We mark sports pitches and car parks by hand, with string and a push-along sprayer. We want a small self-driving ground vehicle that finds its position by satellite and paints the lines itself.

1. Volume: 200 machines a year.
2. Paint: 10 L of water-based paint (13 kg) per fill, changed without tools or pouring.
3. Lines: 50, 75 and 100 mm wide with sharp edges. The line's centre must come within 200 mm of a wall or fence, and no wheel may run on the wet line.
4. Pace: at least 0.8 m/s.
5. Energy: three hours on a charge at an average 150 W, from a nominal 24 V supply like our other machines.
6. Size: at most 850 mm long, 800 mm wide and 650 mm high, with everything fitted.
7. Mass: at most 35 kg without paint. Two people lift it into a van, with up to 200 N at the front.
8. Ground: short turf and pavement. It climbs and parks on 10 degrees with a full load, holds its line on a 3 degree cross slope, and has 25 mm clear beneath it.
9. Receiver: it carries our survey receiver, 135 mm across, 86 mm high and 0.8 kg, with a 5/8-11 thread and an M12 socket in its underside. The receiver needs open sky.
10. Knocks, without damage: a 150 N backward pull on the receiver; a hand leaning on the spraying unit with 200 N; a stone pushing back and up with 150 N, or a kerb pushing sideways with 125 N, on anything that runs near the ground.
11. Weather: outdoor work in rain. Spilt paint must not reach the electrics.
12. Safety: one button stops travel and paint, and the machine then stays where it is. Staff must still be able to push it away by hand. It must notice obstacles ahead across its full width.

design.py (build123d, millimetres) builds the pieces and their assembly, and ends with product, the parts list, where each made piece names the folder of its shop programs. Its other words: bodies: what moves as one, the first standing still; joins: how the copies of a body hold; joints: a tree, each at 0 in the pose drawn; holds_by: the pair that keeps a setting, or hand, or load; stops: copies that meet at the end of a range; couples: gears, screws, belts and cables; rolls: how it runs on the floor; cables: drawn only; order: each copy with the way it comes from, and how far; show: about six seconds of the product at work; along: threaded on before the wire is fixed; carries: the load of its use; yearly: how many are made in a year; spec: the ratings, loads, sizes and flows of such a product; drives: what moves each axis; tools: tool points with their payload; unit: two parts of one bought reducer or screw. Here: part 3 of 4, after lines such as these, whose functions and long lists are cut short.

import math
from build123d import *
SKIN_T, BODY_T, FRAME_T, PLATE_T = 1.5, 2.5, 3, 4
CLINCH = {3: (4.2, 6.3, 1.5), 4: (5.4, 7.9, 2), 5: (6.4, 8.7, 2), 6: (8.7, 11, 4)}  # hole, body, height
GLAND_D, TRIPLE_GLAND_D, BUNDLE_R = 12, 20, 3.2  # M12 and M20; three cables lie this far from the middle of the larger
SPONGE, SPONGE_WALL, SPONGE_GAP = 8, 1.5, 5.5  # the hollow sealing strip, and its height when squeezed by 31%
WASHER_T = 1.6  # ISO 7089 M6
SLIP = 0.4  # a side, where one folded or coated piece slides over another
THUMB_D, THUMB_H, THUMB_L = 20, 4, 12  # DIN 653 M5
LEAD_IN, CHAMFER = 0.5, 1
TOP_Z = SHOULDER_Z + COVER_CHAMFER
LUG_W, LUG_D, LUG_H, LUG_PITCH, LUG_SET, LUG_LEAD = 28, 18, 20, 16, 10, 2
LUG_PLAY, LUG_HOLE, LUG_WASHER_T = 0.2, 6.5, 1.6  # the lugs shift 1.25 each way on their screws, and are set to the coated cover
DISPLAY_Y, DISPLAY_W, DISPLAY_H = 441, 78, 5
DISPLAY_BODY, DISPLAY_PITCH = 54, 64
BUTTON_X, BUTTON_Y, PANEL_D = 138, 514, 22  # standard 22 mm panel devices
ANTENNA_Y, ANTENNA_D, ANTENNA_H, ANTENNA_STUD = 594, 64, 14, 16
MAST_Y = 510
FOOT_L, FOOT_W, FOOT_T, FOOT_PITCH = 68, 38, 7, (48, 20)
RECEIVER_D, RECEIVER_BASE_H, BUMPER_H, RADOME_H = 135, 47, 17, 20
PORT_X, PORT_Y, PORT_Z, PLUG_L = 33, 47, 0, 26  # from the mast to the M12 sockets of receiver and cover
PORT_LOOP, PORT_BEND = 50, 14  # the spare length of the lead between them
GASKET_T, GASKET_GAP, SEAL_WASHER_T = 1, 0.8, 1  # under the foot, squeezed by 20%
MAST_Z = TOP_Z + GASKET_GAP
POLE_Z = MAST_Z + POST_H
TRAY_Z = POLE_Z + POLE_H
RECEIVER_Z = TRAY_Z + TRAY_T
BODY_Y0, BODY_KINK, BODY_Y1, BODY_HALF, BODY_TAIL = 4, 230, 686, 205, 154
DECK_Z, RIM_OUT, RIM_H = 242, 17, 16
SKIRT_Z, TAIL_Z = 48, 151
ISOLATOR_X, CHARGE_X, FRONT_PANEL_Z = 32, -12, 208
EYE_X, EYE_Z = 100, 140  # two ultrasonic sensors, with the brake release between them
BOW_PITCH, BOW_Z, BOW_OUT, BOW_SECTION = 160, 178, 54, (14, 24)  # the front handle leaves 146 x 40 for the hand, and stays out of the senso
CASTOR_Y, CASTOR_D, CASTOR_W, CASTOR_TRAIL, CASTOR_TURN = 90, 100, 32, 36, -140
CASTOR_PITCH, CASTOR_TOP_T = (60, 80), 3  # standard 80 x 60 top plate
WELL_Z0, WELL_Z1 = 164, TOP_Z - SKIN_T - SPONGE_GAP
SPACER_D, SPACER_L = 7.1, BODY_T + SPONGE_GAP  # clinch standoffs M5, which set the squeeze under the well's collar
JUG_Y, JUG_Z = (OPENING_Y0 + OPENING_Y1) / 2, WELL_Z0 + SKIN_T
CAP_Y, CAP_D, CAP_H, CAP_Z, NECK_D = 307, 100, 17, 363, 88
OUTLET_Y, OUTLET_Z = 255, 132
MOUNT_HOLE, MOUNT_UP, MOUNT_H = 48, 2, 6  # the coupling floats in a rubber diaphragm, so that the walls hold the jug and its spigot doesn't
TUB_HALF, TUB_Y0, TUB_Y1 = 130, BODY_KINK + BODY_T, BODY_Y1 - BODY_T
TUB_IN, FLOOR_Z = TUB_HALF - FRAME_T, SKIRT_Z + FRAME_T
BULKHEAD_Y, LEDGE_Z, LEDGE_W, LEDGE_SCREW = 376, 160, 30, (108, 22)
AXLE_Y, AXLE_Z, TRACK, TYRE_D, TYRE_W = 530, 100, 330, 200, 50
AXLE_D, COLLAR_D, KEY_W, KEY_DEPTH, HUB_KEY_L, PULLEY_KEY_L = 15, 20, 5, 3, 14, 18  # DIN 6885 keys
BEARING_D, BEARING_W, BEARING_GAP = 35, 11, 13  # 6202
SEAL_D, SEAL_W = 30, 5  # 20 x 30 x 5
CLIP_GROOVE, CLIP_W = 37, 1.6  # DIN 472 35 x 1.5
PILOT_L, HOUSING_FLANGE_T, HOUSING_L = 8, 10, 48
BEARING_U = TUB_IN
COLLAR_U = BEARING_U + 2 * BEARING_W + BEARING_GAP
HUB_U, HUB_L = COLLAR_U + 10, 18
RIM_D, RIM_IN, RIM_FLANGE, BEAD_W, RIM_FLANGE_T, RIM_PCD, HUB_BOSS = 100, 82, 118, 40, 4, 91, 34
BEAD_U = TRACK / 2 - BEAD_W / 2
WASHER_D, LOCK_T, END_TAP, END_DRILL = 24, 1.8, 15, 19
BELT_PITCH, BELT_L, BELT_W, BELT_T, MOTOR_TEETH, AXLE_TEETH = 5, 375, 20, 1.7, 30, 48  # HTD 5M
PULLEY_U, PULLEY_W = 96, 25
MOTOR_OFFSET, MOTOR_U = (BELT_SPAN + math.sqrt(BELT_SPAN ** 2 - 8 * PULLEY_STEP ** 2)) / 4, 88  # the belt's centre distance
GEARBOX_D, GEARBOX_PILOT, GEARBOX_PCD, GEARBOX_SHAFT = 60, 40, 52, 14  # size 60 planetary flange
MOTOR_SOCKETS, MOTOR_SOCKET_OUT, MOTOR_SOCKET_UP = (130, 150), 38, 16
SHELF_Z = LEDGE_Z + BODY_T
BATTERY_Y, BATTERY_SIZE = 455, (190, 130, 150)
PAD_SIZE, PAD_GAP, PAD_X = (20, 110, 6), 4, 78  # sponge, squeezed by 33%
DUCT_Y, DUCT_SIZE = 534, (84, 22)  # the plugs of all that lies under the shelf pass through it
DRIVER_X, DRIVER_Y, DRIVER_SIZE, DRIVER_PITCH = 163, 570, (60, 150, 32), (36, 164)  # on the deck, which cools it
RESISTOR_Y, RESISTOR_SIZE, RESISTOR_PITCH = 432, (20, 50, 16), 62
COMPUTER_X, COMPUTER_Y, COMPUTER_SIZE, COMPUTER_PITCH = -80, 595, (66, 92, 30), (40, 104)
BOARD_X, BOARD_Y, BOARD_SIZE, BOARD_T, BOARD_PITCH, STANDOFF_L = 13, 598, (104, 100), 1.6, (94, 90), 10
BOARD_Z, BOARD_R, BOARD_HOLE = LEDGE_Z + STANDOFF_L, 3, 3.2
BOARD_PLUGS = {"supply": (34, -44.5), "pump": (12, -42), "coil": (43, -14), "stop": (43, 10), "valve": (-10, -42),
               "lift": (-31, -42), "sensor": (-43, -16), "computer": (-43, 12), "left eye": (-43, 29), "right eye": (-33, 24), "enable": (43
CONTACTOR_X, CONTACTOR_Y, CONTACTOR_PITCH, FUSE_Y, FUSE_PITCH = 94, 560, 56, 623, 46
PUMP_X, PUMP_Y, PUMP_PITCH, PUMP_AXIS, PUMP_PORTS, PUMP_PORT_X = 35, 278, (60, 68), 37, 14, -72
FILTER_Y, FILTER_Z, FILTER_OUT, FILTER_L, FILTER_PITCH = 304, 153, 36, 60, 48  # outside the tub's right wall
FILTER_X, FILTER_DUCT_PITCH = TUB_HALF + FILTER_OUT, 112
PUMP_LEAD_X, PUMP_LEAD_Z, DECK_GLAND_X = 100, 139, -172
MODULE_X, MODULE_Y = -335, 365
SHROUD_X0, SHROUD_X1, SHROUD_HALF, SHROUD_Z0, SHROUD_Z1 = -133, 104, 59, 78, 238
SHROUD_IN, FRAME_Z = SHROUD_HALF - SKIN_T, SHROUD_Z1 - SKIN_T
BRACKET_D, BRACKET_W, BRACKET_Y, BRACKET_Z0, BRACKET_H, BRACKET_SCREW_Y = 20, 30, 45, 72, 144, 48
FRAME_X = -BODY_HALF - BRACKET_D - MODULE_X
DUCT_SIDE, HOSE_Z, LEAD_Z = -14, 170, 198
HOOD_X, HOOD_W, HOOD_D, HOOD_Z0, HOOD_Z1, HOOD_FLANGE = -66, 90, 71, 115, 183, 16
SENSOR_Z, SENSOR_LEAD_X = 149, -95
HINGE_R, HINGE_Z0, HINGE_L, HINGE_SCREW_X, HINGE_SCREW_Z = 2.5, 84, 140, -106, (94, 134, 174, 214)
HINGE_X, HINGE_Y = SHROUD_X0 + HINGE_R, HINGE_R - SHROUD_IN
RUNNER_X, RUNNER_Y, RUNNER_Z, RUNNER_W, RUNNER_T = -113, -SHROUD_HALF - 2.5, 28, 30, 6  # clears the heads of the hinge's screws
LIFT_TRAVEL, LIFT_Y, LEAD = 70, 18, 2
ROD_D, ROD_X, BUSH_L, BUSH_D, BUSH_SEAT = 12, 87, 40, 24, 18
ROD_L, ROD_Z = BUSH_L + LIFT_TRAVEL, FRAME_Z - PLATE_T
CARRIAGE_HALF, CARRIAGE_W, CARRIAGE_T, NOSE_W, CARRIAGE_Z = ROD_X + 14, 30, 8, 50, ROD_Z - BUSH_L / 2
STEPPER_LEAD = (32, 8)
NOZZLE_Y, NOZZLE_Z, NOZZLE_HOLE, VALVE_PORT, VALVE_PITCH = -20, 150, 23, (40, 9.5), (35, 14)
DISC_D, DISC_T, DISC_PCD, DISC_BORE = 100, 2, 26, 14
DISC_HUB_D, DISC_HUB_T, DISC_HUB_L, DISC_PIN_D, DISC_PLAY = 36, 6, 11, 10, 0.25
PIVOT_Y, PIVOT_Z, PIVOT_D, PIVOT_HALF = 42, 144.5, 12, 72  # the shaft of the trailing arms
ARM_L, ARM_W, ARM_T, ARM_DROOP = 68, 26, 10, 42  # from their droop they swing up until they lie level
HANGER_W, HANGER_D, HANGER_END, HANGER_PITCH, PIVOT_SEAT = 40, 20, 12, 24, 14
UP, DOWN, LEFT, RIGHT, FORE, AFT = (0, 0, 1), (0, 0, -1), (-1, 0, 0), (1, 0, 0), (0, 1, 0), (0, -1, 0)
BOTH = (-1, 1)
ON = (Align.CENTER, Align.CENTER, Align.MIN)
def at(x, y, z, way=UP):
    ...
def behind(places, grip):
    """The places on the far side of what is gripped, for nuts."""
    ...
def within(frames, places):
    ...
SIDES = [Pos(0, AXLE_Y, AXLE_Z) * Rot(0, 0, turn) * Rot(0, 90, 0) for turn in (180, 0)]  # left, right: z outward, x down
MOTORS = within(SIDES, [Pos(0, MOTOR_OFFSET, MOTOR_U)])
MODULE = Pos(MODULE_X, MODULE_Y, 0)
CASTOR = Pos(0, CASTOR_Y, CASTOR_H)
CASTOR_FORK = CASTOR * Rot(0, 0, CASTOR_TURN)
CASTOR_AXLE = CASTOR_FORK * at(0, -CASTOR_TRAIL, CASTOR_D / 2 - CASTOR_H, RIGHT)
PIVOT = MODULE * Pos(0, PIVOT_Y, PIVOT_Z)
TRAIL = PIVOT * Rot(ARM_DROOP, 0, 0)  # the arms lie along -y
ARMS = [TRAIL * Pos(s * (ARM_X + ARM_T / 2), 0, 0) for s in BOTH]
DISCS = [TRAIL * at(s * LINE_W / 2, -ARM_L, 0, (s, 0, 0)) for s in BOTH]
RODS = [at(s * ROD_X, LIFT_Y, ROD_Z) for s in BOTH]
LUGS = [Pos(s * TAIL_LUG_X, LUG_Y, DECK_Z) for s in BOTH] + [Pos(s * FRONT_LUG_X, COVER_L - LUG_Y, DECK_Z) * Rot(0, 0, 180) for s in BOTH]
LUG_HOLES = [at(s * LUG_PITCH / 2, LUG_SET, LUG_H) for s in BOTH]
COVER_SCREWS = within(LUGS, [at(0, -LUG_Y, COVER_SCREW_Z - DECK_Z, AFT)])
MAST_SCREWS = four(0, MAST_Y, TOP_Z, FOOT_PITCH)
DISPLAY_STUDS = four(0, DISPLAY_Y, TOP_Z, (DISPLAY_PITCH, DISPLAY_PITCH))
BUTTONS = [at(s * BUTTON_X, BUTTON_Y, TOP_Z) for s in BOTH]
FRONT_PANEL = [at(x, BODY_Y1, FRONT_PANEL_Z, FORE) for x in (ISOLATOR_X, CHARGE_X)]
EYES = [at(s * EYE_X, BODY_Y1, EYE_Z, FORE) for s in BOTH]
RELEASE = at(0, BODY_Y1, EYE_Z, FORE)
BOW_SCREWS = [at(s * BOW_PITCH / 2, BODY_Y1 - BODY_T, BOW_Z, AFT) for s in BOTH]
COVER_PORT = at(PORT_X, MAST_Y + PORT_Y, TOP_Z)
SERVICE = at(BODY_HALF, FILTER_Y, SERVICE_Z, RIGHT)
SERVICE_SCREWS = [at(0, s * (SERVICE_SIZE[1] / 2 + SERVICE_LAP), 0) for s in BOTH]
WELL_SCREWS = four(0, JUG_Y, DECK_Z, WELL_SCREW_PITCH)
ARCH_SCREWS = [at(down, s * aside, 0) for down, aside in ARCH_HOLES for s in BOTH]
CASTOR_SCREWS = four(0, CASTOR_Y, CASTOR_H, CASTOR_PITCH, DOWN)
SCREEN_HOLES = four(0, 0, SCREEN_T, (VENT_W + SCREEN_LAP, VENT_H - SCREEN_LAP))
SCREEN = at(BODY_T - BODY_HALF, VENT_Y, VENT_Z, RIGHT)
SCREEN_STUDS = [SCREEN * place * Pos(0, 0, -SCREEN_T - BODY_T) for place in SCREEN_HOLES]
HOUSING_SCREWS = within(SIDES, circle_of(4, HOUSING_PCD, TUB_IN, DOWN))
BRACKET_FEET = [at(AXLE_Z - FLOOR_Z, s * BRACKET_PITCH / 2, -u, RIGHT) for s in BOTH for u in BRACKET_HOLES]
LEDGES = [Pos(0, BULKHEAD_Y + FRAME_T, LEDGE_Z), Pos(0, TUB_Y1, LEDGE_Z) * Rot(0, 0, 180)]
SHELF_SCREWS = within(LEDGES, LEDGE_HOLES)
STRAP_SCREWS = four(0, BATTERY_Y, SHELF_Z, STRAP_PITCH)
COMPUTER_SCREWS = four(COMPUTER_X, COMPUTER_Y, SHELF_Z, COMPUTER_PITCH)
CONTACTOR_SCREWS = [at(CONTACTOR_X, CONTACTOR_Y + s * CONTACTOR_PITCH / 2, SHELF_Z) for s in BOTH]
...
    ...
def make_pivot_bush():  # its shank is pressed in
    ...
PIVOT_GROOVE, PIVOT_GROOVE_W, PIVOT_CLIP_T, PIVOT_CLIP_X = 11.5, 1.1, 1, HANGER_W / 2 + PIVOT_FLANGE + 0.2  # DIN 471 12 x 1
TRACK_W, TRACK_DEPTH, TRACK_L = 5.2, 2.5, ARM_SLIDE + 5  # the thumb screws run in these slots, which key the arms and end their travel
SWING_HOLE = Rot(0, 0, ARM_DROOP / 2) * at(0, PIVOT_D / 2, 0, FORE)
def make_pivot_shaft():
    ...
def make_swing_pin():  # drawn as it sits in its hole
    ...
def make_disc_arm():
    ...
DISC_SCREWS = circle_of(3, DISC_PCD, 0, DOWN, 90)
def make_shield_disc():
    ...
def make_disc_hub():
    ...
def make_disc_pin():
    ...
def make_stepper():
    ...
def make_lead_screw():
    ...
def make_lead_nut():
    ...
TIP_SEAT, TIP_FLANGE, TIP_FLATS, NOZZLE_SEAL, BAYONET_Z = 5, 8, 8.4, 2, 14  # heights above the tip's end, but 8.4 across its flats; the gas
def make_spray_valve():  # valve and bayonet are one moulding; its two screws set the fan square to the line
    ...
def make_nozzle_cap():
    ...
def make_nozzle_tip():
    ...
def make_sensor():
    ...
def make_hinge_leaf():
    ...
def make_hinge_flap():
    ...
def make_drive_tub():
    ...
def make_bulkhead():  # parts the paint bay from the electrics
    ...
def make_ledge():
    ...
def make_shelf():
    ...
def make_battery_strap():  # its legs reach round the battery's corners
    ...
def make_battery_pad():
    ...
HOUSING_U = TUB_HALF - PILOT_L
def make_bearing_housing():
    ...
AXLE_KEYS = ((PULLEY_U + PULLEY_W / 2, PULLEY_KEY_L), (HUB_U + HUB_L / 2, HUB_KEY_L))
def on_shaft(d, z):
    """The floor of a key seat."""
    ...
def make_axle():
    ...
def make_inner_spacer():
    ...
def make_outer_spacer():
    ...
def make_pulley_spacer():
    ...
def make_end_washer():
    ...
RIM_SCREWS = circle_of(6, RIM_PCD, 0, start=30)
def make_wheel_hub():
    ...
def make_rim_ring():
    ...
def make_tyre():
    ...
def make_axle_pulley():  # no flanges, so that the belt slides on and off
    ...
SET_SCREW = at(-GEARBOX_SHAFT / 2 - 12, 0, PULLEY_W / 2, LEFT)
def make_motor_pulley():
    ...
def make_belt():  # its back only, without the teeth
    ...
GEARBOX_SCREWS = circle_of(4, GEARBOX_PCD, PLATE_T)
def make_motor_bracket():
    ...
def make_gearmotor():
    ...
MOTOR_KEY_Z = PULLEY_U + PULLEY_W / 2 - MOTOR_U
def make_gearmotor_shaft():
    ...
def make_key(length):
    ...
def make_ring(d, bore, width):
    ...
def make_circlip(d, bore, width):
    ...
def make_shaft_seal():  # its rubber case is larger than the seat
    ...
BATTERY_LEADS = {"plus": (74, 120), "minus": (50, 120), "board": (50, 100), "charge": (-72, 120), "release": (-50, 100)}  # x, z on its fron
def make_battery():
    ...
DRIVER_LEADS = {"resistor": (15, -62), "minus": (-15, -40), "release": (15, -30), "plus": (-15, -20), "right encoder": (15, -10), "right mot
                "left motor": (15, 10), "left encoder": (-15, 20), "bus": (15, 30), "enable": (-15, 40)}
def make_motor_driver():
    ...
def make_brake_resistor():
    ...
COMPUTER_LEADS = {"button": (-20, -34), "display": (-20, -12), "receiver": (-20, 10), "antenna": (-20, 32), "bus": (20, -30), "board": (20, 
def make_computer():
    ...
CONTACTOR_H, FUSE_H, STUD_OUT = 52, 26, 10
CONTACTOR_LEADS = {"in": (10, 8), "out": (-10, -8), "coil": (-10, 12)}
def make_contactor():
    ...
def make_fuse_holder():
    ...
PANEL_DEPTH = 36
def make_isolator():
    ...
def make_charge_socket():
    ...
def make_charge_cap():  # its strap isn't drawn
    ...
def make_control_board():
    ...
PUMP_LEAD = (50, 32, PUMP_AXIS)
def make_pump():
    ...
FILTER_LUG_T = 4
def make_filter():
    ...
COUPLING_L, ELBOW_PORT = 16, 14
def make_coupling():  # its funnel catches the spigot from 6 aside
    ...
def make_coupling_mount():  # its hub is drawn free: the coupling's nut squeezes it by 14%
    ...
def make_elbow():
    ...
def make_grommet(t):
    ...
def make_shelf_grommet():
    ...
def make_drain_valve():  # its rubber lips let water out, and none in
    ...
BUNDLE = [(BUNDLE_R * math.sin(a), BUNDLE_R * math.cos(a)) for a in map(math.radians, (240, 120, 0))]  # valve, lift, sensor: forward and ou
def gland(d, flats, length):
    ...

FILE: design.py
def make_pump_gland():
    with BuildPart() as part:
        gland(GLAND_D, 15, 22)
        holes(4, [at(0, 0, 0)], 30)
    return part.part


def make_deck_gland():
    with BuildPart() as part:
        gland(TRIPLE_GLAND_D, 24, 22)
        holes(4, [at(-out, -fore, 0) for fore, out in BUNDLE], 30)
    return part.part


def make_tie_saddle():  # for a tie round the module's cables; the tie isn't drawn
    with BuildPart() as saddle:
        Box(14, 12, 13, align=ON)
        with Locations((0, 0, 10)):
            Box(6, 12, 1.5, align=ON, mode=Mode.SUBTRACT)
        holes(5, [at(0, 0, 0)], 8.5)
    return saddle.part


# Standard fasteners

def hexagon(flats, z0, z1, mode=Mode.ADD):
    with BuildSketch(Plane.XY.offset(z0)) as outline:
        RegularPolygon(flats / 2, 6, major_radius=False)
    extrude(outline.sketch, z1 - z0, mode=mode)


def shank(d, length):
    return (0, -length), (0.78 * d, -length), (d, 0.11 * d - length), (d, 0)


def make_button_screw(d, length):
    head, h, key = {3: (5.7, 1.65, 2), 4: (7.6, 2.2, 2.5), 5: (9.5, 2.75, 3), 6: (10.5, 3.3, 4)}[d]
    with BuildPart() as screw:
        turned(*shank(d, length), (head, 0), (head, 0.15 * h), (0.9 * head, 0.4 * h), (0.5 * head, h), (0, h))
        hexagon(key, 0.4 * h, h, Mode.SUBTRACT)
    return screw.part


def make_cap_screw(d, length):
    head, key = {4: (7, 3), 5: (8.5, 4), 6: (10, 5)}[d]
    with BuildPart() as screw:
        turned(*shank(d, length), (head, 0), (head, 0.9 * d), (0.9 * head, d), (0, d))
        hexagon(key, 0.45 * d, d, Mode.SUBTRACT)
    return screw.part


def make_thumb_screw():
    with BuildPart() as screw:
        turned(*shank(5, THUMB_L), (THUMB_D, 0), (THUMB_D, THUMB_H - LEAD_IN), (THUMB_D - 2 * LEAD_IN, THUMB_H), (0, THUMB_H))
    return screw.part


def make_set_screw(d, length):
    with BuildPart() as screw:
        turned(*shank(d, length), (0, 0))
        hexagon(d / 2, -0.6 * d, 0, Mode.SUBTRACT)
    return screw.part


def make_nut(d, flats, h, collar=0):
    with BuildPart() as nut:
        hexagon(flats, 0, h)
        if collar:
            turned((0, h), (0.94 * flats, h), (0.8 * flats, h + collar), (0, h + collar))
        holes(d, [at(0, 0, 0)], h + collar)
    return nut.part


def make_clinch_nut(d):
    hole, body, h = CLINCH[d]
    with BuildPart() as nut:
        turned((d, -0.9), (hole, -0.9), (hole, 0), (body, 0), (body, h), (d, h))
    return nut.part


def make_stud(d, length):
    with BuildPart() as stud:
        turned((0, 0), (d, 0), (d, length - 0.11 * d), (0.78 * d, length), (0, length))
    return stud.part


# Where the copies sit

def raised(places, height):
    return [place * Pos(0, 0, height) for place in places]


def along_axle(*spots):
    return within(SIDES, [Pos(0, 0, u) for u in spots])


RECEIVER = Pos(0, MAST_Y, RECEIVER_Z)
HINGE = MODULE * Pos(HINGE_X, HINGE_Y, HINGE_Z0)
NOZZLE = MODULE * Pos(0, NOZZLE_Y, NOZZLE_Z)
SENSOR = MODULE * at(HOOD_X, SHROUD_HALF + HOOD_D, SENSOR_Z, FORE)
COUPLING = at(0, OUTLET_Y, JUG_Z + MOUNT_UP)
SHAFT = TRAIL * Rot(0, -90, 0)  # its slots look up, square to the arms
LEAD_PLUGS = [COVER_PORT * Pos(0, 0, COVER_PORT_H), RECEIVER * at(PORT_X, PORT_Y, PORT_Z, DOWN)]
ANTENNA = at(0, ANTENNA_Y, TOP_Z)
MOTOR_PULLEYS = within(MOTORS, [Pos(0, 0, PULLEY_U - MOTOR_U)])
AXLE_ENDS = within(SIDES, [at(0, 0, PULLEY_U, DOWN), at(0, 0, HUB_U + HUB_L)])  # keys take the torque; wedge washers lock the end screws either way round
ROD_ENDS = behind(within([MODULE], RODS), ROD_L)
FEET = within(MOTORS, BRACKET_FEET)

PLACES = {
    "Bridge nut": behind(MAST_SCREWS, SKIN_T + BODY_T),
    "Lug nut": behind(within(LUGS, LUG_HOLES), LUG_H + BODY_T),
    "Well spacer": [place * Pos(0, 0, -BODY_T) for place in WELL_SCREWS],
    "Wheel cover nut": behind(within(along_axle(BODY_HALF), ARCH_SCREWS), BODY_T + SKIN_T),
    "Floor nut": behind(PUMP_SCREWS + FILTER_SCREWS, FRAME_T),
    "Deck nut": behind(DRIVER_SCREWS, BODY_T),
    "Hatch nut": behind(within([SERVICE], SERVICE_SCREWS), BODY_T),
    "Ledge nut": behind(SHELF_SCREWS, FRAME_T),
    "Shelf nut": behind(STRAP_SCREWS + CONTACTOR_SCREWS + FUSE_SCREWS, BODY_T),
    "Computer nut": behind(COMPUTER_SCREWS, BODY_T),
    "Castor nut": behind(CASTOR_SCREWS, FRAME_T),
    "Foot nut": behind(FEET, PLATE_T),
    "Module nut": MODULE_NUTS,
    "Frame nut": behind(within([MODULE], raised(COWL_INNER + SHROUD_SCREWS, -SLIP) + LIFT_CAP_SCREWS), SKIN_T + PLATE_T),
    "Shroud nut": behind(within([MODULE], COWL_OUTER + HOOD_SCREWS), SKIN_T),
    "Runner nut": behind(within([MODULE], RUNNER_SCREWS), SKIN_T + PLATE_T),
    "Standoff": STANDOFFS,
    "Screen stud": SCREEN_STUDS,
    "Door stud": within([MODULE], [*DOOR_STUDS, KNOB_STUD]),
    "Rod stud": behind(raised(within([MODULE], RODS), PLATE_T), 0),
    "Screen nut": within([SCREEN], SCREEN_HOLES),
    "Door nut": raised(within([MODULE], DOOR_STUDS), SKIN_T + 1),
    "Display nut": behind(DISPLAY_STUDS, SKIN_T),
    "Pin nut": raised(DISCS, DISC_HUB_L + DISC_PLAY + ARM_T),
    "Panel nut": behind(BUTTONS, SKIN_T + BODY_T) + behind([SENSOR], SKIN_T) + behind([COUPLING], MOUNT_H) + behind([*FRONT_PANEL, *EYES, RELEASE], BODY_T),
    "Socket nut": behind([COVER_PORT], SKIN_T),
    "Pump gland nut": behind([PUMP_GLAND], FRAME_T),
    "Deck gland nut": behind([DECK_GLAND], BODY_T),
    "Antenna nut": behind([ANTENNA], SKIN_T),
    "Cover screw": COVER_SCREWS,
    "Lug washer": within(LUGS, LUG_HOLES),
    "Lug screw": raised(within(LUGS, LUG_HOLES), LUG_WASHER_T),
    "Sealing washer": raised(MAST_SCREWS, GASKET_GAP + FOOT_T),
    "Mast screw": raised(MAST_SCREWS, GASKET_GAP + FOOT_T + SEAL_WASHER_T),
    "Well screw": raised(WELL_SCREWS, SPONGE_GAP + BODY_T),
    "Wheel cover screw": within(along_axle(BODY_HALF), ARCH_SCREWS),
    "Castor screw": raised(CASTOR_SCREWS, CASTOR_TOP_T),
    "Housing screw": HOUSING_SCREWS,
    "Washer": raised(FEET, FRAME_T) + within([MODULE], MODULE_BOLTS) + BOW_SCREWS,
    "Handle screw": raised(BOW_SCREWS, WASHER_T),
    "Foot screw": raised(FEET, FRAME_T + WASHER_T),
    "Gearbox screw": within(MOTORS, GEARBOX_SCREWS),
    "Set screw": within(MOTOR_PULLEYS, [SET_SCREW]),
    "Lock washer": raised(AXLE_ENDS, FRAME_T),
    "End screw": raised(AXLE_ENDS, FRAME_T + LOCK_T),
    "Rim screw": within(along_axle(BEAD_U + BEAD_W + FRAME_T), RIM_SCREWS),
    "Driver screw": raised(DRIVER_SCREWS, 2),
    "Pump screw": raised(PUMP_SCREWS, 7),
    "Filter screw": raised(FILTER_SCREWS, FILTER_LUG_T),
    "Shelf screw": raised(SHELF_SCREWS, BODY_T),
    "Strap screw": raised(STRAP_SCREWS, SKIN_T),
    "Switchgear screw": raised(CONTACTOR_SCREWS + FUSE_SCREWS, 2),
    "Board screw": raised(COMPUTER_SCREWS, 2) + raised(STANDOFFS, STANDOFF_L + BOARD_T),
    "Module bolt": within([MODULE], raised(MODULE_BOLTS, WASHER_T)),
    "Bracket screw": within([BRACKET * Pos(0, 0, BRACKET_H)], BRACKET_SCREWS),
    "Shroud screw": within([MODULE], SHROUD_SCREWS),
    "Cowl screw": within([MODULE], raised(COWL_INNER + LIFT_CAP_SCREWS, SKIN_T)),
    "Hood screw": within([MODULE], raised(HOOD_SCREWS + COWL_OUTER, SKIN_T)),
    "Hinge screw": within([MODULE], HINGE_SCREWS),
    "Runner screw": within([MODULE], raised(RUNNER_SCREWS, RUNNER_T)),
    "Stepper screw": within([MODULE], STEPPER_SCREWS),
    "Lead nut screw": within([CARRIAGE], raised(NUT_SCREWS, 3.5)),
    "Hanger screw": within([CARRIAGE], HANGER_SCREWS),
    "Valve screw": within([CARRIAGE], VALVE_SCREWS),
    "Pivot bush": [PIVOT * at(s * HANGER_W / 2, 0, 0, (s, 0, 0)) for s in BOTH],
    "Pivot clip": [TRAIL * at(s * PIVOT_CLIP_X, 0, 0, (s, 0, 0)) for s in BOTH],
    "Thumb screw": raised(ARMS, PIVOT_D / 2 - TRACK_DEPTH + THUMB_L) + raised(within([SERVICE], SERVICE_SCREWS), SKIN_T),
    "Disc screw": within(DISCS, DISC_SCREWS),
    "Stop screw": raised(ROD_ENDS, FRAME_T),
    "End washer": AXLE_ENDS + ROD_ENDS,
    "Thin grommet": SIDE_DUCTS,
    "Hose grommet": TUB_DUCTS,
    "Thick grommet": within([MODULE], FRAME_DUCTS),
    "Long key": within(SIDES, [on_shaft(AXLE_D, AXLE_KEYS[0][0])]) + within(MOTORS, [on_shaft(GEARBOX_SHAFT, MOTOR_KEY_Z)]),
    "Short key": within(SIDES, [on_shaft(AXLE_D, AXLE_KEYS[1][0])]),
}


def spread(piece, places):
    return [place * piece for place in (PLACES[places] if isinstance(places, str) else places)]


if __name__ == "__main__":
    clinch = {d: make_clinch_nut(d) for d in CLINCH}
    button = {size: make_button_screw(*size) for size in ((3, 6), (3, 8), (3, 10), (4, 8), (4, 10), (4, 12), (4, 16), (5, 8), (5, 10), (5, 12), (5, 16), (6, 12),
                                                          (6, 14), (6, 16), (6, 35))}
    nut, stud = make_nut(3, 5.5, 2.4, 1.6), make_stud(3, 8)
    assembly = Compound(children=[
        Location() * make_drive_tub(),  # Drive tub-1
        Location() * make_bulkhead(),  # Bulkhead-1

        *spread(make_ledge(), LEDGES),  # Ledge
        *spread(make_bay_wall(), [Pos(x, BULKHEAD_Y, SKIRT_Z) for x in (BODY_T - BODY_HALF, TUB_HALF)]),  # Bay wall
        Location() * make_deck(),  # Deck-1
        Location() * make_tail_pan(),  # Tail pan-1
        Location() * make_left_plate(),  # Left plate-1
        Location() * make_right_plate(),  # Right plate-1
        SERVICE * make_filter_hatch(),  # Filter hatch-1
        *spread(make_wheel_cover(), along_axle(BODY_HALF - BODY_T - SKIN_T)),  # Wheel cover
        Location() * make_front_wall(),  # Front wall-1
        Pos(0, BODY_Y1, BOW_Z) * make_front_handle(),  # Front handle-1
        Location() * make_grip_pocket(),  # Grip pocket-1
        CASTOR * make_castor_beam(),  # Castor beam-1
        SCREEN * make_vent_screen(),  # Vent screen-1
        Pos(0, 0, DECK_Z) * make_rim_seal(),  # Rim seal-1
        *spread(make_cover_lug(), LUGS),  # Cover lug
        Location() * make_cover(),  # Cover-1
        Location() * make_left_cover_wall(),  # Left cover wall-1
        Location() * make_right_cover_wall(),  # Right cover wall-1
        Pos(0, MAST_Y, TOP_Z - SKIN_T) * make_mast_bridge(),  # Mast bridge-1
        Pos(0, MAST_Y, TOP_Z) * make_mast_gasket(),  # Mast gasket-1
        Pos(0, MAST_Y, MAST_Z) * make_mast_base(),  # Mast base-1
        Pos(0, MAST_Y, POLE_Z) * make_mast_pole(),  # Mast pole-1
        Pos(0, MAST_Y, TRAY_Z) * make_receiver_tray(),  # Receiver tray-1
        RECEIVER * make_receiver_base(),  # Receiver-1
        RECEIVER * Pos(0, 0, RECEIVER_BASE_H) * make_receiver_bumper(),  # Receiver bumper-1
        RECEIVER * Pos(0, 0, RECEIVER_BASE_H + BUMPER_H) * make_receiver_radome(),  # Radome-1
        RECEIVER * Pos(0, 0, RECEIVER_BASE_H + BUMPER_H + RADOME_H) * make_receiver_plug(),  # Aerial cap-1
        COVER_PORT * make_cover_socket(),  # Cover socket-1
        *spread(make_lead_plug(), LEAD_PLUGS),  # Lead plug
        Pos(0, DISPLAY_Y, TOP_Z) * make_display(),  # Display-1
        Pos(0, DISPLAY_Y, TOP_Z + DISPLAY_H - 1) * make_display_glass(),  # Display glass-1
        ANTENNA * make_antenna(),  # Antenna-1
        BUTTONS[0] * make_power_button(),  # Power button-1
        BUTTONS[1] * make_stop_switch(),  # Stop switch-1
        BUTTONS[1] * make_stop_knob(),  # Stop knob-1
        Location() * make_well(),  # Well-1
        Location() * make_well_key(),  # Well key-1
        Pos(0, JUG_Y, DECK_Z + SPONGE_GAP) * make_well_collar(),  # Well collar-1
        *spread(make_well_seal(), [Pos(0, 0, z - (SPONGE - SPONGE_GAP) / 2) for z in (DECK_Z, WELL_Z1)]),  # Well seal
        Pos(0, JUG_Y, JUG_Z) * make_jug(),  # Jug-1
        Pos(0, CAP_Y, CAP_Z) * make_jug_cap(),  # Jug cap-1
        Pos(0, CAP_Y, CAP_Z + CAP_H) * make_jug_vent(),  # Jug vent-1
        COUPLING * make_coupling(),  # Paint coupling-1
        Pos(0, OUTLET_Y, JUG_Z) * make_coupling_mount(),  # Coupling mount-1
        Pos(0, OUTLET_Y, OUTLET_Z) * make_elbow(),  # Hose elbow-1
        FILTER * make_filter(),  # Filter-1
        Pos(PUMP_X, PUMP_Y, FLOOR_Z) * make_pump(),  # Pump-1
        CASTOR * make_castor_top(),  # Castor plate-1
        CASTOR_FORK * make_castor_fork(),  # Castor fork-1
        CASTOR_AXLE * make_castor_wheel(),  # Castor wheel-1
        *spread(make_motor_bracket(), MOTORS),  # Motor bracket
        *spread(make_gearmotor(), MOTORS),  # Gearmotor
        *spread(make_gearmotor_shaft(), MOTORS),  # Gearmotor shaft
        *spread(make_motor_pulley(), MOTOR_PULLEYS),  # Motor pulley
        *spread(make_belt(), along_axle(PULLEY_U + (PULLEY_W - BELT_W) / 2)),  # Belt
        *spread(make_axle_pulley(), along_axle(PULLEY_U)),  # Axle pulley
        *spread(make_pulley_spacer(), along_axle(PULLEY_U + PULLEY_W)),  # Pulley spacer
        *spread(make_bearing_housing(), along_axle(HOUSING_U)),  # Bearing housing
        *spread(make_ring(BEARING_D, 21.9, BEARING_W), along_axle(BEARING_U, COLLAR_U - BEARING_W)),  # Outer ring
        *spread(make_ring(21.4, AXLE_D, BEARING_W), along_axle(BEARING_U, COLLAR_U - BEARING_W)),  # Inner ring
        *spread(make_inner_spacer(), along_axle(BEARING_U + BEARING_W)),  # Inner spacer
        *spread(make_outer_spacer(), along_axle(BEARING_U + BEARING_W)),  # Outer spacer
        *spread(make_circlip(CLIP_GROOVE, 31, 1.5), along_axle(BEARING_U - 1.5)),  # Circlip
        *spread(make_shaft_seal(), along_axle(HOUSING_U + HOUSING_L - SEAL_W - 0.5)),  # Shaft seal
        *spread(make_axle(), along_axle(COLLAR_U)),  # Axle
        *spread(make_wheel_hub(), along_axle(HUB_U)),  # Wheel hub
        *spread(make_tyre(), along_axle(TRACK / 2)),  # Tyre
        *spread(make_rim_ring(), along_axle(BEAD_U + BEAD_W)),  # Rim ring
        *spread(make_end_washer(), "End washer"),  # End washer
        *spread(make_ring(10.8, 6.5, LOCK_T), "Lock washer"),  # Lock washer
        *spread(make_ring(12, 6.4, WASHER_T), "Washer"),  # Washer
        *spread(make_ring(10, 5.2, SEAL_WASHER_T), "Sealing washer"),  # Sealing washer
        *spread(make_ring(12, 4.3, LUG_WASHER_T), "Lug washer"),  # Lug washer
        *spread(make_key(PULLEY_KEY_L), "Long key"),  # Long key
        *spread(make_key(HUB_KEY_L), "Short key"),  # Short key
        Pos(DRIVER_X, DRIVER_Y, DECK_Z) * make_motor_driver(),  # Motor driver-1
        Pos(DRIVER_X, RESISTOR_Y, DECK_Z) * make_brake_resistor(),  # Brake resistor-1
        Location() * make_shelf(),  # Shelf-1
        Pos(0, BATTERY_Y, SHELF_Z) * make_battery(),  # Battery-1
        Pos(0, BATTERY_Y, SHELF_Z) * make_battery_strap(),  # Battery strap-1
        *spread(make_battery_pad(), [Pos(s * PAD_X, BATTERY_Y, SHELF_Z + BATTERY_SIZE[2] + PAD_GAP) for s in BOTH]),  # Battery pad
        Pos(COMPUTER_X, COMPUTER_Y, SHELF_Z) * make_computer(),  # Computer-1
        Pos(BOARD_X, BOARD_Y, BOARD_Z) * make_control_board(),  # Control board-1
        Pos(CONTACTOR_X, CONTACTOR_Y, SHELF_Z) * make_contactor(),  # Contactor-1
        Pos(CONTACTOR_X, FUSE_Y, SHELF_Z) * make_fuse_holder(),  # Fuse holder-1
        FRONT_PANEL[0] * make_isolator(),  # Isolator-1
        FRONT_PANEL[1] * make_charge_socket(),  # Charge socket-1
        FRONT_PANEL[1] * make_charge_cap(),  # Charge cap-1
        RELEASE * make_power_button(),  # Brake release-1
        *spread(make_bracket_post(), [BRACKET * Rot(0, 0, turn) * Pos(0, BRACKET_Y, 0) for turn in (180, 0)]),  # Bracket post
        BRACKET * Pos(0, 0, BRACKET_H) * make_bracket_cap(),  # Bracket cap-1
        BRACKET * at(0, 0, BRACKET_H, DOWN) * make_tie_saddle(),  # Tie saddle-1
        MODULE * make_module_frame(),  # Module frame-1
        MODULE * make_shroud(),  # Shroud-1
        MODULE * make_shroud_wall(),  # Shroud wall-1
        MODULE * make_cowl(),  # Cowl-1
        MODULE * Pos(0, 0, SHROUD_Z1) * make_lift_cap(),  # Lift cap-1
        MODULE * make_sensor_hood(),  # Sensor hood-1
        *spread(make_sensor(), [SENSOR, *EYES]),  # Ultrasonic sensor
        MODULE * make_door(),  # Door-1
        MODULE * KNOB_STUD * Pos(0, 0, SKIN_T) * make_door_knob(),  # Door knob-1
        HINGE * make_hinge_leaf(),  # Hinge leaf-1
        HINGE * make_hinge_flap(),  # Hinge flap-1
        MODULE * make_runner(),  # Runner-1
        MODULE * Pos(0, LIFT_Y, FRAME_Z) * make_stepper(),  # Lift motor-1
        MODULE * Pos(0, LIFT_Y, FRAME_Z) * make_lead_screw(),  # Lead screw-1
        CARRIAGE * Pos(0, LIFT_Y, 0) * make_lead_nut(),  # Lead nut-1
        *spread(make_guide_rod(), within([MODULE], RODS)),  # Guide rod
        *spread(make_guide_bush(), raised(within([MODULE], RODS), -BUSH_L / 2)),  # Guide bush
        *spread(make_circlip(22, BUSH_GROOVE, BUSH_CLIP_T), raised(within([CARRIAGE], BUSH_SEATS), -CARRIAGE_T - BUSH_CLIP_T)),  # Bush clip
        CARRIAGE * make_carriage(),  # Carriage-1
        PIVOT * make_hanger(),  # Hanger-1
        *spread(make_pivot_bush(), "Pivot bush"),  # Pivot bush
        SHAFT * make_pivot_shaft(),  # Pivot shaft-1
        SHAFT * SWING_HOLE * Pos(0, 0, -PIVOT_D / 2) * make_swing_pin(),  # Swing pin-1
        *spread(make_circlip(16, PIVOT_GROOVE, PIVOT_CLIP_T), "Pivot clip"),  # Pivot clip
        *spread(make_disc_arm(), ARMS),  # Disc arm
        *spread(make_shield_disc(), DISCS),  # Shield disc
        *spread(make_disc_hub(), DISCS),  # Disc hub
        *spread(make_disc_pin(), DISCS),  # Disc pin
        CARRIAGE * Pos(0, NOZZLE_Y, 0) * make_spray_valve(),  # Spray valve-1
        NOZZLE * make_nozzle_cap(),  # Nozzle cap-1
        NOZZLE * make_nozzle_tip(),  # Nozzle tip-1
        NOZZLE * Pos(0, 0, TIP_FLANGE) * make_ring(15, 5, NOZZLE_SEAL + 0.5),  # Nozzle gasket-1
        MODULE * SENSOR_DUCT * make_grommet(SKIN_T),  # Sensor grommet-1
        SHELF_DUCT * make_shelf_grommet(),  # Shelf grommet-1
        TUB_DRAIN * make_drain_valve(),  # Drain valve-1
        *spread(make_grommet(BODY_T), "Thin grommet"),  # Thin grommet
        *spread(make_grommet(PLATE_T), "Thick grommet"),  # Thick grommet
        *spread(make_grommet(FRAME_T), "Hose grommet"),  # Hose grommet
        PUMP_GLAND * make_pump_gland(),  # Pump gland-1
        DECK_GLAND * make_deck_gland(),  # Deck gland-1
        *spread(make_ring(SPACER_D, 5, SPACER_L), "Well spacer"),  # Well spacer
        *spread(make_ring(CLINCH[3][0], 3, STANDOFF_L), "Standoff"),  # Standoff
        MODULE * DOOR_STOP * make_ring(CLINCH[3][0], 3, 6),  # Door stop-1
        *spread(stud, "Screen stud"),  # Screen stud
        *spread(stud, "Door stud"),  # Door stud
        *spread(make_stud(6, 12), "Rod stud"),  # Rod stud
        *spread(clinch[5], "Bridge nut"),  # Bridge nut
        *spread(clinch[4], "Lug nut"),  # Lug nut
        *spread(clinch[4], "Wheel cover nut"),  # Wheel cover nut
        *spread(clinch[4], "Floor nut"),  # Floor nut
        *spread(clinch[5], "Ledge nut"),  # Ledge nut
        *spread(clinch[4], "Deck nut"),  # Deck nut
        *spread(clinch[5], "Hatch nut"),  # Hatch nut
        *spread(clinch[4], "Shelf nut"),  # Shelf nut
        *spread(clinch[3], "Computer nut"),  # Computer nut
        *spread(clinch[6], "Castor nut"),  # Castor nut
        *spread(clinch[6], "Foot nut"),  # Foot nut
        *spread(clinch[6], "Module nut"),  # Module nut
        *spread(clinch[3], "Frame nut"),  # Frame nut
        *spread(clinch[3], "Shroud nut"),  # Shroud nut
        *spread(clinch[5], "Runner nut"),  # Runner nut
        *spread(nut, "Screen nut"),  # Screen nut
        *spread(nut, "Door nut"),  # Door nut
        *spread(nut, "Display nut"),  # Display nut
        *spread(make_nut(6, 10, 5.2, 1.8), "Pin nut"),  # Pin nut
        *spread(make_nut(PANEL_D, 26, 4), "Panel nut"),  # Panel nut
        *spread(make_nut(GLAND_D, 15, 4), "Pump gland nut"),  # Pump gland nut
        *spread(make_nut(GLAND_D, 15, 4), "Socket nut"),  # Socket nut
        *spread(make_nut(TRIPLE_GLAND_D, 24, 4), "Deck gland nut"),  # Deck gland nut
        *spread(make_nut(ANTENNA_STUD, 24, 8), "Antenna nut"),  # Antenna nut
        *spread(button[4, 12], "Cover screw"),  # Cover screw
        *spread(button[5, 10], "Well screw"),  # Well screw
        *spread(button[4, 8], "Wheel cover screw"),  # Wheel cover screw
        *spread(button[6, 12], "Castor screw"),  # Castor screw
        *spread(button[6, 12], "Housing screw"),  # Housing screw
        *spread(button[6, 14], "Foot screw"),  # Foot screw
        *spread(button[5, 12], "Gearbox screw"),  # Gearbox screw
        *spread(button[6, 16], "End screw"),  # End screw
        *spread(button[4, 10], "Rim screw"),  # Rim screw
        *spread(button[4, 8], "Driver screw"),  # Driver screw
        *spread(button[4, 12], "Pump screw"),  # Pump screw
        *spread(button[4, 10], "Filter screw"),  # Filter screw
        *spread(button[5, 8], "Shelf screw"),  # Shelf screw
        *spread(button[4, 8], "Strap screw"),  # Strap screw
        *spread(button[4, 8], "Switchgear screw"),  # Switchgear screw
        *spread(button[3, 6], "Board screw"),  # Board screw
        *spread(button[6, 35], "Module bolt"),  # Module bolt
        *spread(button[5, 10], "Bracket screw"),  # Bracket screw
        *spread(button[3, 8], "Shroud screw"),  # Shroud screw
        *spread(button[3, 10], "Cowl screw"),  # Cowl screw
        *spread(button[3, 6], "Hood screw"),  # Hood screw
        *spread(button[3, 6], "Hinge screw"),  # Hinge screw
        *spread(button[5, 16], "Runner screw"),  # Runner screw
        *spread(button[3, 8], "Stepper screw"),  # Stepper screw
        *spread(button[3, 10], "Lead nut screw"),  # Lead nut screw
        *spread(button[4, 16], "Valve screw"),  # Valve screw
        *spread(button[6, 16], "Handle screw"),  # Handle screw
        *spread(make_cap_screw(5, 20), "Hanger screw"),  # Hanger screw
        *spread(make_thumb_screw(), "Thumb screw"),  # Thumb screw
        *spread(button[3, 8], "Disc screw"),  # Disc screw
        *spread(button[6, 12], "Stop screw"),  # Stop screw
        *spread(make_cap_screw(4, 30), "Lug screw"),  # Lug screw
        *spread(make_cap_screw(5, 16), "Mast screw"),  # Mast screw
        *spread(make_set_screw(5, 12), "Set screw"),  # Set screw
    ])


# Product

def each(name, *numbers):
    return [f"{name}-{k}" for k in numbers or range(1, len(PLACES[name]) + 1)]


def put(copies, way=None, travel=60, **how):
    return {"put": copies if isinstance(copies, list) else [copies], **({"from": way, "travel": travel} if way else {}), **how}


def fit(name, *numbers, travel=20, turned_round=False):
    """Steps that bring fasteners in, each along its own axis."""
    ways = {}
    for k in numbers or range(1, len(PLACES[name]) + 1):
        way = Plane(PLACES[name][k - 1]).z_dir * (-1 if turned_round else 1)
        ways.setdefault(tuple(round(v, 4) + 0.0 for v in way), []).append(f"{name}-{k}")
    return [put(copies, way, travel) for way, copies in ways.items()]


def group(name, way, travel, *steps, **how):
    return [{"group": name, "steps": list(steps)}, put("@" + name, way, travel, **how)]


def joined(copies, host, how):
    return [[copy, host, how] for copy in copies]


def threads(d, pitch, places, depth, male=False):
    return [{"male": male, "d": d, "pitch": pitch, "from": tuple(place.position), "to": tuple((place * Pos(0, 0, -depth)).position)} for place in places]


def made(material, finish, *names, **more):
    return {name: {"folder": name.lower().replace(" ", "_"), "material": material, "finish": finish, **more} for name in names}


def bought(name, what, finish, material, grams, **more):
    return {name: {"bought": what, "finish": finish, "material": material, "grams": grams, **more}}


def of_side(k, name, count):
    return each(name, *range(count * (k - 1) + 1, count * k + 1))


def wheel_body(k):
    return [*(f"{name}-{k}" for name in ("Axle", "Axle pulley", "Pulley spacer", "Inner spacer", "Wheel hub", "Tyre", "Rim ring", "Long key", "Short key")),
            *of_side(k, "Inner ring", 2), *of_side(k, "End washer", 2), *of_side(k, "Lock washer", 2), *of_side(k, "End screw", 2),
            *of_side(k, "Rim screw", 6)]


def axle_steps(k):
    out, inward = (LEFT, RIGHT) if k == 1 else (RIGHT, LEFT)
    near, far = 2 * k - 1, 2 * k
    return [*group(f"hub unit {k}", out, 130, put(f"Bearing housing-{k}"), put([f"Outer ring-{far}", f"Inner ring-{far}"], inward),
                   put([f"Outer spacer-{k}", f"Inner spacer-{k}"], inward), put([f"Outer ring-{near}", f"Inner ring-{near}"], inward),
                   put(f"Circlip-{k}", inward, 20), put(f"Shaft seal-{k}", out, 20), put(f"Axle-{k}", out, 100),
                   put(f"Pulley spacer-{k}", inward, 40), *fit("Long key", k, travel=40), *fit("Short key", k, travel=40)),
            *fit("Housing screw", *range(4 * k - 3, 4 * k + 1)),
            put(f"Axle pulley-{k}", inward, 35), *fit("End washer", near), *fit("Lock washer", near), *fit("End screw", near)]


def motor_steps(k):
    """The belt is hung on the motor's pulley, goes down through the hatch with it, and slides sideways on to the axle's."""
    side, feet = BOTH[k - 1], range(4 * k - 3, 4 * k + 1)
    return [*group(f"motor unit {k}", None, 0, put(f"Motor bracket-{k}"), *fit("Foot nut", *feet),
                   put([f"Gearmotor-{k}", f"Gearmotor shaft-{k}"], (-side, 0, 0)), *fit("Gearbox screw", *feet), *fit("Long key", k + 2, travel=8),
                   put(f"Motor pulley-{k}", (side, 0, 0), 35), *fit("Set screw", k), put(f"Belt-{k}", path=[(0, side * 60, 0), (side * 35, 0, 0)]),
                   path=[(-side * 32, 0, 0), (0, -side * 8, 0), (0, 0, 220)]),
            *fit("Washer", *feet), *fit("Foot screw", *feet)]


def wheel_steps(k):
    out, far, corners = (BOTH[k - 1], 0, 0), 2 * k, range(4 * k - 3, 4 * k + 1)
    return [*group(f"wheel unit {k}", out, 90, put(f"Wheel hub-{k}"), put(f"Tyre-{k}", out), put(f"Rim ring-{k}", out),
                   *fit("Rim screw", *range(6 * k - 5, 6 * k + 1))),
            *fit("End washer", far), *fit("Lock washer", far), *fit("End screw", far),
            *group(f"wheel cover {k}", DOWN, 180, put(f"Wheel cover-{k}"), *fit("Wheel cover nut", *corners)), *fit("Wheel cover screw", *corners)]


def disc_steps(k):
    out, inward = (LEFT, RIGHT) if k == 1 else (RIGHT, LEFT)
    return [*group(f"arm unit {k}", out, 60, put(f"Disc hub-{k}"), put(f"Shield disc-{k}", inward, 20), *fit("Disc screw", *range(3 * k - 2, 3 * k + 1)),
                   put(f"Disc pin-{k}", inward, 40), put(f"Disc arm-{k}", out, 30), *fit("Pin nut", k)), *fit("Thumb screw", k)]


def cable(d, colour, *points):
    """Through (x, y, z, direction); a fifth word names the body, if it isn't the chassis."""
    return {"d": d, "finish": colour, "through": [[point[4] if len(point) > 4 else "chassis", point[:3],
                                                   tuple(Vector(point[3]).normalized())] for point in points]}


def on_battery(name):
    x, z = BATTERY_LEADS[name]
    return x, BATTERY_Y + BATTERY_SIZE[1] / 2 + 6, SHELF_Z + z


def on_board(name):
    x, y = BOARD_PLUGS[name]
    return BOARD_X + x, BOARD_Y + y, BOARD_Z + BOARD_T


def on_computer(name):
    x, y = COMPUTER_LEADS[name]
    return COMPUTER_X + x, COMPUTER_Y + y, SHELF_Z + COMPUTER_SIZE[2] + 6


def on_contactor(name, aside=0):
    x, y = CONTACTOR_LEADS[name]
    return CONTACTOR_X + x, CONTACTOR_Y + y + aside, SHELF_Z + CONTACTOR_H + STUD_OUT


def on_driver(name):
    x, y = DRIVER_LEADS[name]
    return DRIVER_X + x, DRIVER_Y + y, DECK_Z + DRIVER_SIZE[2] + 6


def to_driver(name, z):
    """From the left at height z, and down into its plug."""
    x, y, _ = end = on_driver(name)
    return [(x - 20, y, z, RIGHT), (x, y, z - 20, DOWN), (*end, DOWN)]


def through_shelf(x, way=UP):
    return [(x, DUCT_Y, z, way) for z in (LEDGE_Z - 4, LEDGE_Z + 30)[::way[2]]]


def motor_lead(s, k, name, z):
    """Straight out of its plug, round inside the tub, up through the shelf and over to the driver."""
    x, y, low = s * (MOTOR_U - MOTOR_SOCKETS[k]), AXLE_Y + s * (MOTOR_OFFSET - MOTOR_SOCKET_OUT), AXLE_Z + MOTOR_SOCKET_UP
    up = s * (6 + 10 * k)
    return [(x, y, low, (0, -s, 0)), (x, y - s * 45, low, (0, -s, 0)), (x + s * (24 + 14 * k), y - s * (73 + 14 * k), low - 6, (s, 0, 0)), *through_shelf(up),
            (up, DUCT_Y + 4, 272, (0, 0.3, 1)), (up + 45, on_driver(name)[1], z, RIGHT), *to_driver(name, z)]


def from_front(x, depth, duct_x):
    """From the front wall over the right motor, and up through the shelf."""
    return [(x, BODY_Y1 - depth, EYE_Z, AFT), ((x + duct_x) / 2, 600, EYE_Z, (duct_x - x, -70, 0)), (duct_x, DUCT_Y + 16, EYE_Z, AFT), *through_shelf(duct_x)]


def in_module(x, y, z, *rest):
    return MODULE_X + x, MODULE_Y + y, z, *rest


def arch(a, b, z):
    """Up from a, over at height z, down to b."""
    across = Vector(b[0] - a[0], b[1] - a[1], 0)
    shoulder = z - min(across.length / 2, z - max(a[2], b[2]) - 1)
    return [(*a, UP), (*a[:2], shoulder, UP), ((a[0] + b[0]) / 2, (a[1] + b[1]) / 2, z, tuple(across)), (*b[:2], shoulder, DOWN), (*b, DOWN)]


def receiver_lead():
    """From the receiver's plug to the cover's, in a loop that stands away from the mast."""
    top, low = RECEIVER_Z + PORT_Z - PLUG_L, TOP_Z + COVER_PORT_H + PLUG_L
    out, r = Vector(PORT_X, PORT_Y).normalized(), (top - low) / 2 - PORT_BEND
    loop = [(0, top, DOWN), (PORT_BEND, top - PORT_BEND, out), (PORT_LOOP, top - PORT_BEND, out), (PORT_LOOP + r, (top + low) / 2, DOWN),
            (PORT_LOOP, low + PORT_BEND, -out), (PORT_BEND, low + PORT_BEND, -out), (0, low, DOWN)]
    return [(*(Vector(PORT_X, MAST_Y + PORT_Y, z) + out * away), way) for away, z, way in loop]


def to_module(plug, z, side, up):
    """From the board over the left wheel, down through the deck's gland and out behind the module bracket."""
    x, y, _ = start = on_board(plug)
    duct_x, duct_y, run_z = DECK_GLAND_X - up, MODULE_Y + DUCT_SIDE + side, DECK_Z + 27 - side
    return [(*start, UP), (x, y, z - 25, UP), (x - 30, DUCT_Y + 17 + up, z, LEFT), (duct_x + 30, DUCT_Y + 11 + up, z, LEFT), (duct_x, DUCT_Y - 40, run_z, AFT),
            (duct_x, duct_y + 24, run_z, AFT), (duct_x, duct_y, DECK_Z + 6, DOWN), (duct_x, duct_y, LEAD_Z + 19, DOWN),
            (DECK_GLAND_X - 19, duct_y, LEAD_Z + up, LEFT), in_module(FRAME_X - 6, DUCT_SIDE + side, LEAD_Z + up, LEFT)]


FUSE_IN, FUSE_OUT = ((CONTACTOR_X + s * 13, FUSE_Y, SHELF_Z + FUSE_H + STUD_OUT) for s in (1, -1))
ISOLATOR_IN, ISOLATOR_OUT = ((ISOLATOR_X + s * 6, BODY_Y1 - PANEL_DEPTH, FRONT_PANEL_Z) for s in (1, -1))
HOSE_IN, HOSE_OUT = (FILTER_Y + s * FILTER_DUCT_PITCH / 2 for s in BOTH)
SUPPLY = tuple(Vector(on_board("supply")) + Vector(UP) * 10)
PUMP_Z = FLOOR_Z + PUMP_AXIS
VALVE_Z = CARRIAGE_Z + VALVE_PORT[1]
TOUCH_DOWN = math.ceil(DISC_D / 2 - DISCS[0].position.Z)  # the lift, when the hanging discs reach the ground
DISC_ROLL = round(math.degrees(750 / (DISC_D / 2)))
RED, BLACK, GREY, HOSE = "red rubber", "black rubber", "grey rubber", "#d8dee2 plastic"

GREEN_PAINT, BLACK_PAINT = "#b9c916 paint", "#17181a paint"
SHEET, BAR, STAINLESS, ACETAL = "aluminium 5052-H32", "aluminium 6061-T6", "stainless steel 304", "acetal (POM)"
GEARMOTOR = "brushless servo gear motor 24 V 150 W, 20:1, 150 rpm, 8 N m, with 0.25 N m spring brake and 1000-line encoder, IP65"
LIFT_MOTOR = "NEMA 17 stepper motor 24 V 1.2 A with encoder, IP65, Tr8x2 lead screw and nut"
RECEIVER_UNIT, DISPLAY_UNIT = "GNSS RTK receiver 12 V 3 W, 5/8-11 mount", "panel display 2.8 inch 12 V 1 W, with panel seal, IP65"
CASTOR_UNIT, HINGE_UNIT = f"stainless swivel castor {CASTOR_D} x {CASTOR_W}, grey rubber tyre, ball races, 100 kg", "torque hinge 140 mm, 0.3 N m"
STOP_UNIT = "emergency stop switch 22 mm, latching, 2 NC, 24 V 3 A, IP67"
PANEL_THREAD = threads(PANEL_D, 1, [at(0, 0, 0)], 14, male=True)

# Supply rails
#   24 V (29.4 when charged), 30 A: battery > fuse > isolator > contactor input; 6 mm2.
#   Charging: the socket goes to the battery's own protection board, whose diode keeps its contacts dead.
#   24 V switched, 30 A: contactor output > motor driver (2 x 7 A, 14 A peak); 6 mm2. 5 A of it go to the board for pump, valve and lift; 2.5 mm2.
#     The board charges this rail through 47 ohms before it closes the contactor, and reads it: if it stays up after a stop, it won't start again.
#     From 30.5 V the driver's chopper burns what the wheels feed back in the brake resistor.
#   24 V logic, 1.5 A: contactor input > board, 2.5 mm2. Both feeds have their own fuse on the board.
#   24 V, 2 A: the battery's fused auxiliary port > brake release > motor driver's release input. Held in, it opens both brakes, so that the robot can be
#     pushed with the stop button down, the isolator open or the fuse blown; the driver gives no torque meanwhile. Driving ends at 10% charge.
#   The board makes 12 V, 1.5 A (computer, receiver, display, sensors) and 5 V, 0.5 A.
# Loads and inputs
#   Gearmotors: phases and brake on one cable, Hall sensors and encoder on another, both from the motor driver.
#     The brakes close without power: 8 N m a wheel hold 15 degrees with a full jug, and don't lift the castor with an empty one.
#   Pump 2.5 A and spray valve 0.35 A: switches on the board. Lift motor 1.2 A, with its encoder: stepper driver on the board.
#   Stop button: one contact is in series with the contactor's coil, so it cuts wheels, pump, valve and lift; the board reads it and must switch
#     the coil on again. The other opens the motor driver's safe-torque-off input.
#   Ultrasonic sensors, two ahead of the body and one ahead of the module: board.
#   Receiver, display, antenna, power button: computer, which commands the board (serial) and the motor driver (CAN).
CABLES = [
    cable(5, RED, (*on_battery("plus"), FORE), (100, 590, 280, (0.2, 1, 0)), (*FUSE_IN[:2], 240, DOWN), (*FUSE_IN, DOWN)),
    cable(5, RED, (*FUSE_OUT, UP), (*FUSE_OUT[:2], 232, UP), (66, 604, 256, (-15, -19, 0)), (ISOLATOR_IN[0] + 4, 590, 234, DOWN),
          (ISOLATOR_IN[0], 620, FRONT_PANEL_Z, FORE), (*ISOLATOR_IN, FORE)),
    cable(5, RED, (*ISOLATOR_OUT, AFT), (ISOLATOR_OUT[0], 584, 240, UP), (70, 578, 270, (1, -0.15, 0)), (*on_contactor("in", 2)[:2], 240, DOWN),
          (*on_contactor("in", 2), DOWN)),
    cable(5, RED, (*on_contactor("out", -2), UP), (*on_contactor("out", -2)[:2], 240, UP), (96, 550, 296, (0.4, 0, 1)), *to_driver("plus", 318)),
    cable(5, BLACK, (*on_battery("minus"), FORE), (52, 542, 298, UP), (80, 532, 316, (1, -0.15, 0)), *to_driver("minus", 316)),
    cable(5, BLACK, (*on_battery("charge"), FORE), (-64, 570, 276, (0.4, 1, -0.4)), (-8, 612, 232, (0.2, 1, -0.9)), (CHARGE_X, BODY_Y1 - PANEL_DEPTH, FRONT_PANEL_Z, FORE)),
    cable(3, RED, (*on_battery("release"), FORE), (-46, 538, 248, (0.3, 0, -1)), *through_shelf(-33, DOWN), (-33, DUCT_Y + 16, EYE_Z + 6, FORE),
          (-4, BODY_Y1 - 34, EYE_Z, FORE)),
    cable(3, RED, *from_front(4, 34, 24), (26, DUCT_Y - 4, 290, UP), (60, 541, 325, RIGHT), *to_driver("release", 326)),
    cable(4, BLACK, *arch(on_driver("resistor"), (DRIVER_X, RESISTOR_Y, DECK_Z + RESISTOR_SIZE[2] + 6), 325)),
    cable(3, GREY, (*on_board("enable"), UP), (*on_board("enable")[:2], 250, UP), (100, 612, 305, (1, -0.1, 0.6)), *to_driver("enable", 312)),
    cable(3, RED, *arch(on_contactor("in", -3), (SUPPLY[0] + 5, SUPPLY[1] + 9, 220), 256), (SUPPLY[0] + 5, *SUPPLY[1:], DOWN)),
    cable(3, RED, *arch(on_contactor("out", 3), (SUPPLY[0] - 5, *SUPPLY[1:]), 240)),
    cable(3, BLACK, (*on_battery("board"), FORE), (SUPPLY[0] + 2, SUPPLY[1] - 13, 238, DOWN), (*SUPPLY[:2], 200, DOWN), (*SUPPLY, DOWN)),
    cable(3.5, GREY, *arch(on_contactor("coil"), on_board("coil"), 242)),
    # The receiver's lead is plugged in once the receiver is screwed on, and reaches its socket at whatever angle the thread seats
    cable(4, BLACK, *receiver_lead()),

    # The cover's five cables lie in loops, so that it lifts 150 for a hand to pull their plugs
    cable(4, GREY, (BUTTON_X, BUTTON_Y, TOP_Z - 38, DOWN), (122, 490, 296, (-0.2, -1, -0.4)), (112, 488, 266, (0, 1, -0.6)), (118, 560, 258, FORE),
          (112, 640, 280, (-0.5, 1, 0.4)), (60, 655, 295, (-1, -0.5, 0)), (42, 625, 285, (0.2, -1, -0.6)), (*on_board("stop")[:2], 250, DOWN), (*on_board("stop"), DOWN)),
    cable(4, GREY, (-BUTTON_X, BUTTON_Y, TOP_Z - 34, DOWN), (-165, 480, 298, AFT), (-142, 440, 298, RIGHT), (-118, 470, 298, FORE),
          (-112, 535, 295, (0.2, 1, -0.2)),
          (*on_computer("button")[:2], 262, DOWN), (*on_computer("button"), DOWN)),
    cable(4, GREY, (-DISPLAY_BODY / 3, DISPLAY_Y, TOP_Z - 12, DOWN), (4, DISPLAY_Y, 325, RIGHT), (30, 462, 325, FORE), (4, 485, 325, LEFT),
          (-50, 495, 325, (-1, 0.5, 0)),
          (-80, 545, 322, (-0.3, 1, -0.2)), (*on_computer("display")[:2], 280, DOWN), (*on_computer("display"), DOWN)),
    cable(4, BLACK, (PORT_X, MAST_Y + PORT_Y, TOP_Z - 12, DOWN), (PORT_X - 14, 562, 334, LEFT), (-45, 572, 334, LEFT), (-140, 575, 330, LEFT),
          (-165, 600, 322, FORE), (-130, 620, 305, (1, -0.2, -0.4)), (*on_computer("receiver")[:2], 270, DOWN), (*on_computer("receiver"), DOWN)),
    cable(3, BLACK, (0, ANTENNA_Y, TOP_Z - 14, DOWN), (35, 620, 320, (0.6, 1, 0)), (10, 662, 315, LEFT), (-72, 658, 305, (-1, -0.3, -0.2)),
          (*on_computer("antenna")[:2], 262, DOWN), (*on_computer("antenna"), DOWN)),
    cable(4, GREY, *arch(on_computer("board"), on_board("computer"), 221)),
    cable(4, GREY, (*on_computer("bus"), UP), (*on_computer("bus")[:2], 240, UP), (-10, 598, 310, (1, 0.1, 0.1)), *to_driver("bus", 320)),
    *(cable(d, BLACK, *motor_lead(s, k, f"{side} {lead}", 324)) for s, side in zip(BOTH, ("left", "right"))
      for k, (d, lead) in enumerate(((6, "motor"), (4.5, "encoder")))),
    *(cable(4, GREY, *from_front(s * EYE_X, 28, x), (x - 5, DUCT_Y + 30, z, (-0.3, 1, 0)), (*on_board(plug)[:2], z - 25, DOWN), (*on_board(plug), DOWN))
      for s, x, z, plug in ((-1, -26, 236, "left eye"), (1, 32, 244, "right eye"))),
    cable(4, BLACK, *arch(on_board("pump"), (0, DUCT_Y + 4, LEDGE_Z - 2), 204), (-2, DUCT_Y - 26, PUMP_LEAD_Z, (0.3, -1, 0)),
          (PUMP_LEAD_X, BULKHEAD_Y + 20, PUMP_LEAD_Z, AFT), (PUMP_LEAD_X, BULKHEAD_Y - 23, PUMP_LEAD_Z, AFT),
          (PUMP_X + PUMP_LEAD[0], PUMP_Y + PUMP_LEAD[1], PUMP_Z, AFT)),
    cable(4, GREY, *to_module("valve", 262, *BUNDLE[0]), in_module(72, -38, 178, (-1, -0.3, 0)), in_module(46, -44, 200, (-0.5, 0, 1)),  # a loop for the lift's travel
          in_module(8, NOZZLE_Y - 18, CARRIAGE_Z + 10, LEFT, "carriage")),
    cable(4, BLACK, *to_module("lift", 255, *BUNDLE[1]), in_module(52, -2, 218, (-1, 0.45, 0.1)), in_module(*STEPPER_LEAD, 236, UP),
          in_module(*STEPPER_LEAD, FRAME_Z + 24, UP)),
    cable(4, GREY, *to_module("sensor", 271, *BUNDLE[2]), in_module(50, -49, 228, LEFT), in_module(-65, -49, 228, LEFT),
          in_module(-112, -8, 226, FORE), in_module(-112, 32, 196, DOWN),
          in_module(SENSOR_LEAD_X, SHROUD_IN - 3, SENSOR_Z, FORE), in_module(SENSOR_LEAD_X, SHROUD_HALF + 2, SENSOR_Z, FORE),
          in_module(HOOD_X, SHROUD_HALF + HOOD_D - 28, SENSOR_Z, FORE)),
    # The first one lies in a loop, so that it is pushed into the elbow with the well held above the deck.
    # As the lift goes down, the last one slides back through its grommets into its bend beside the tub.
    cable(8, HOSE, (-ELBOW_PORT, OUTLET_Y, OUTLET_Z, LEFT), (-58, OUTLET_Y, OUTLET_Z, LEFT), (-96, 293, 140, FORE), (-58, 330, 148, RIGHT), (20, 326, 150, RIGHT),
          (66, 286, 152, (0.3, -1, 0)), (104, HOSE_IN, FILTER_Z, RIGHT), (FILTER_X - 26, HOSE_IN, FILTER_Z, RIGHT),
          (FILTER_X, FILTER_Y - FILTER_L / 2, FILTER_Z, FORE)),
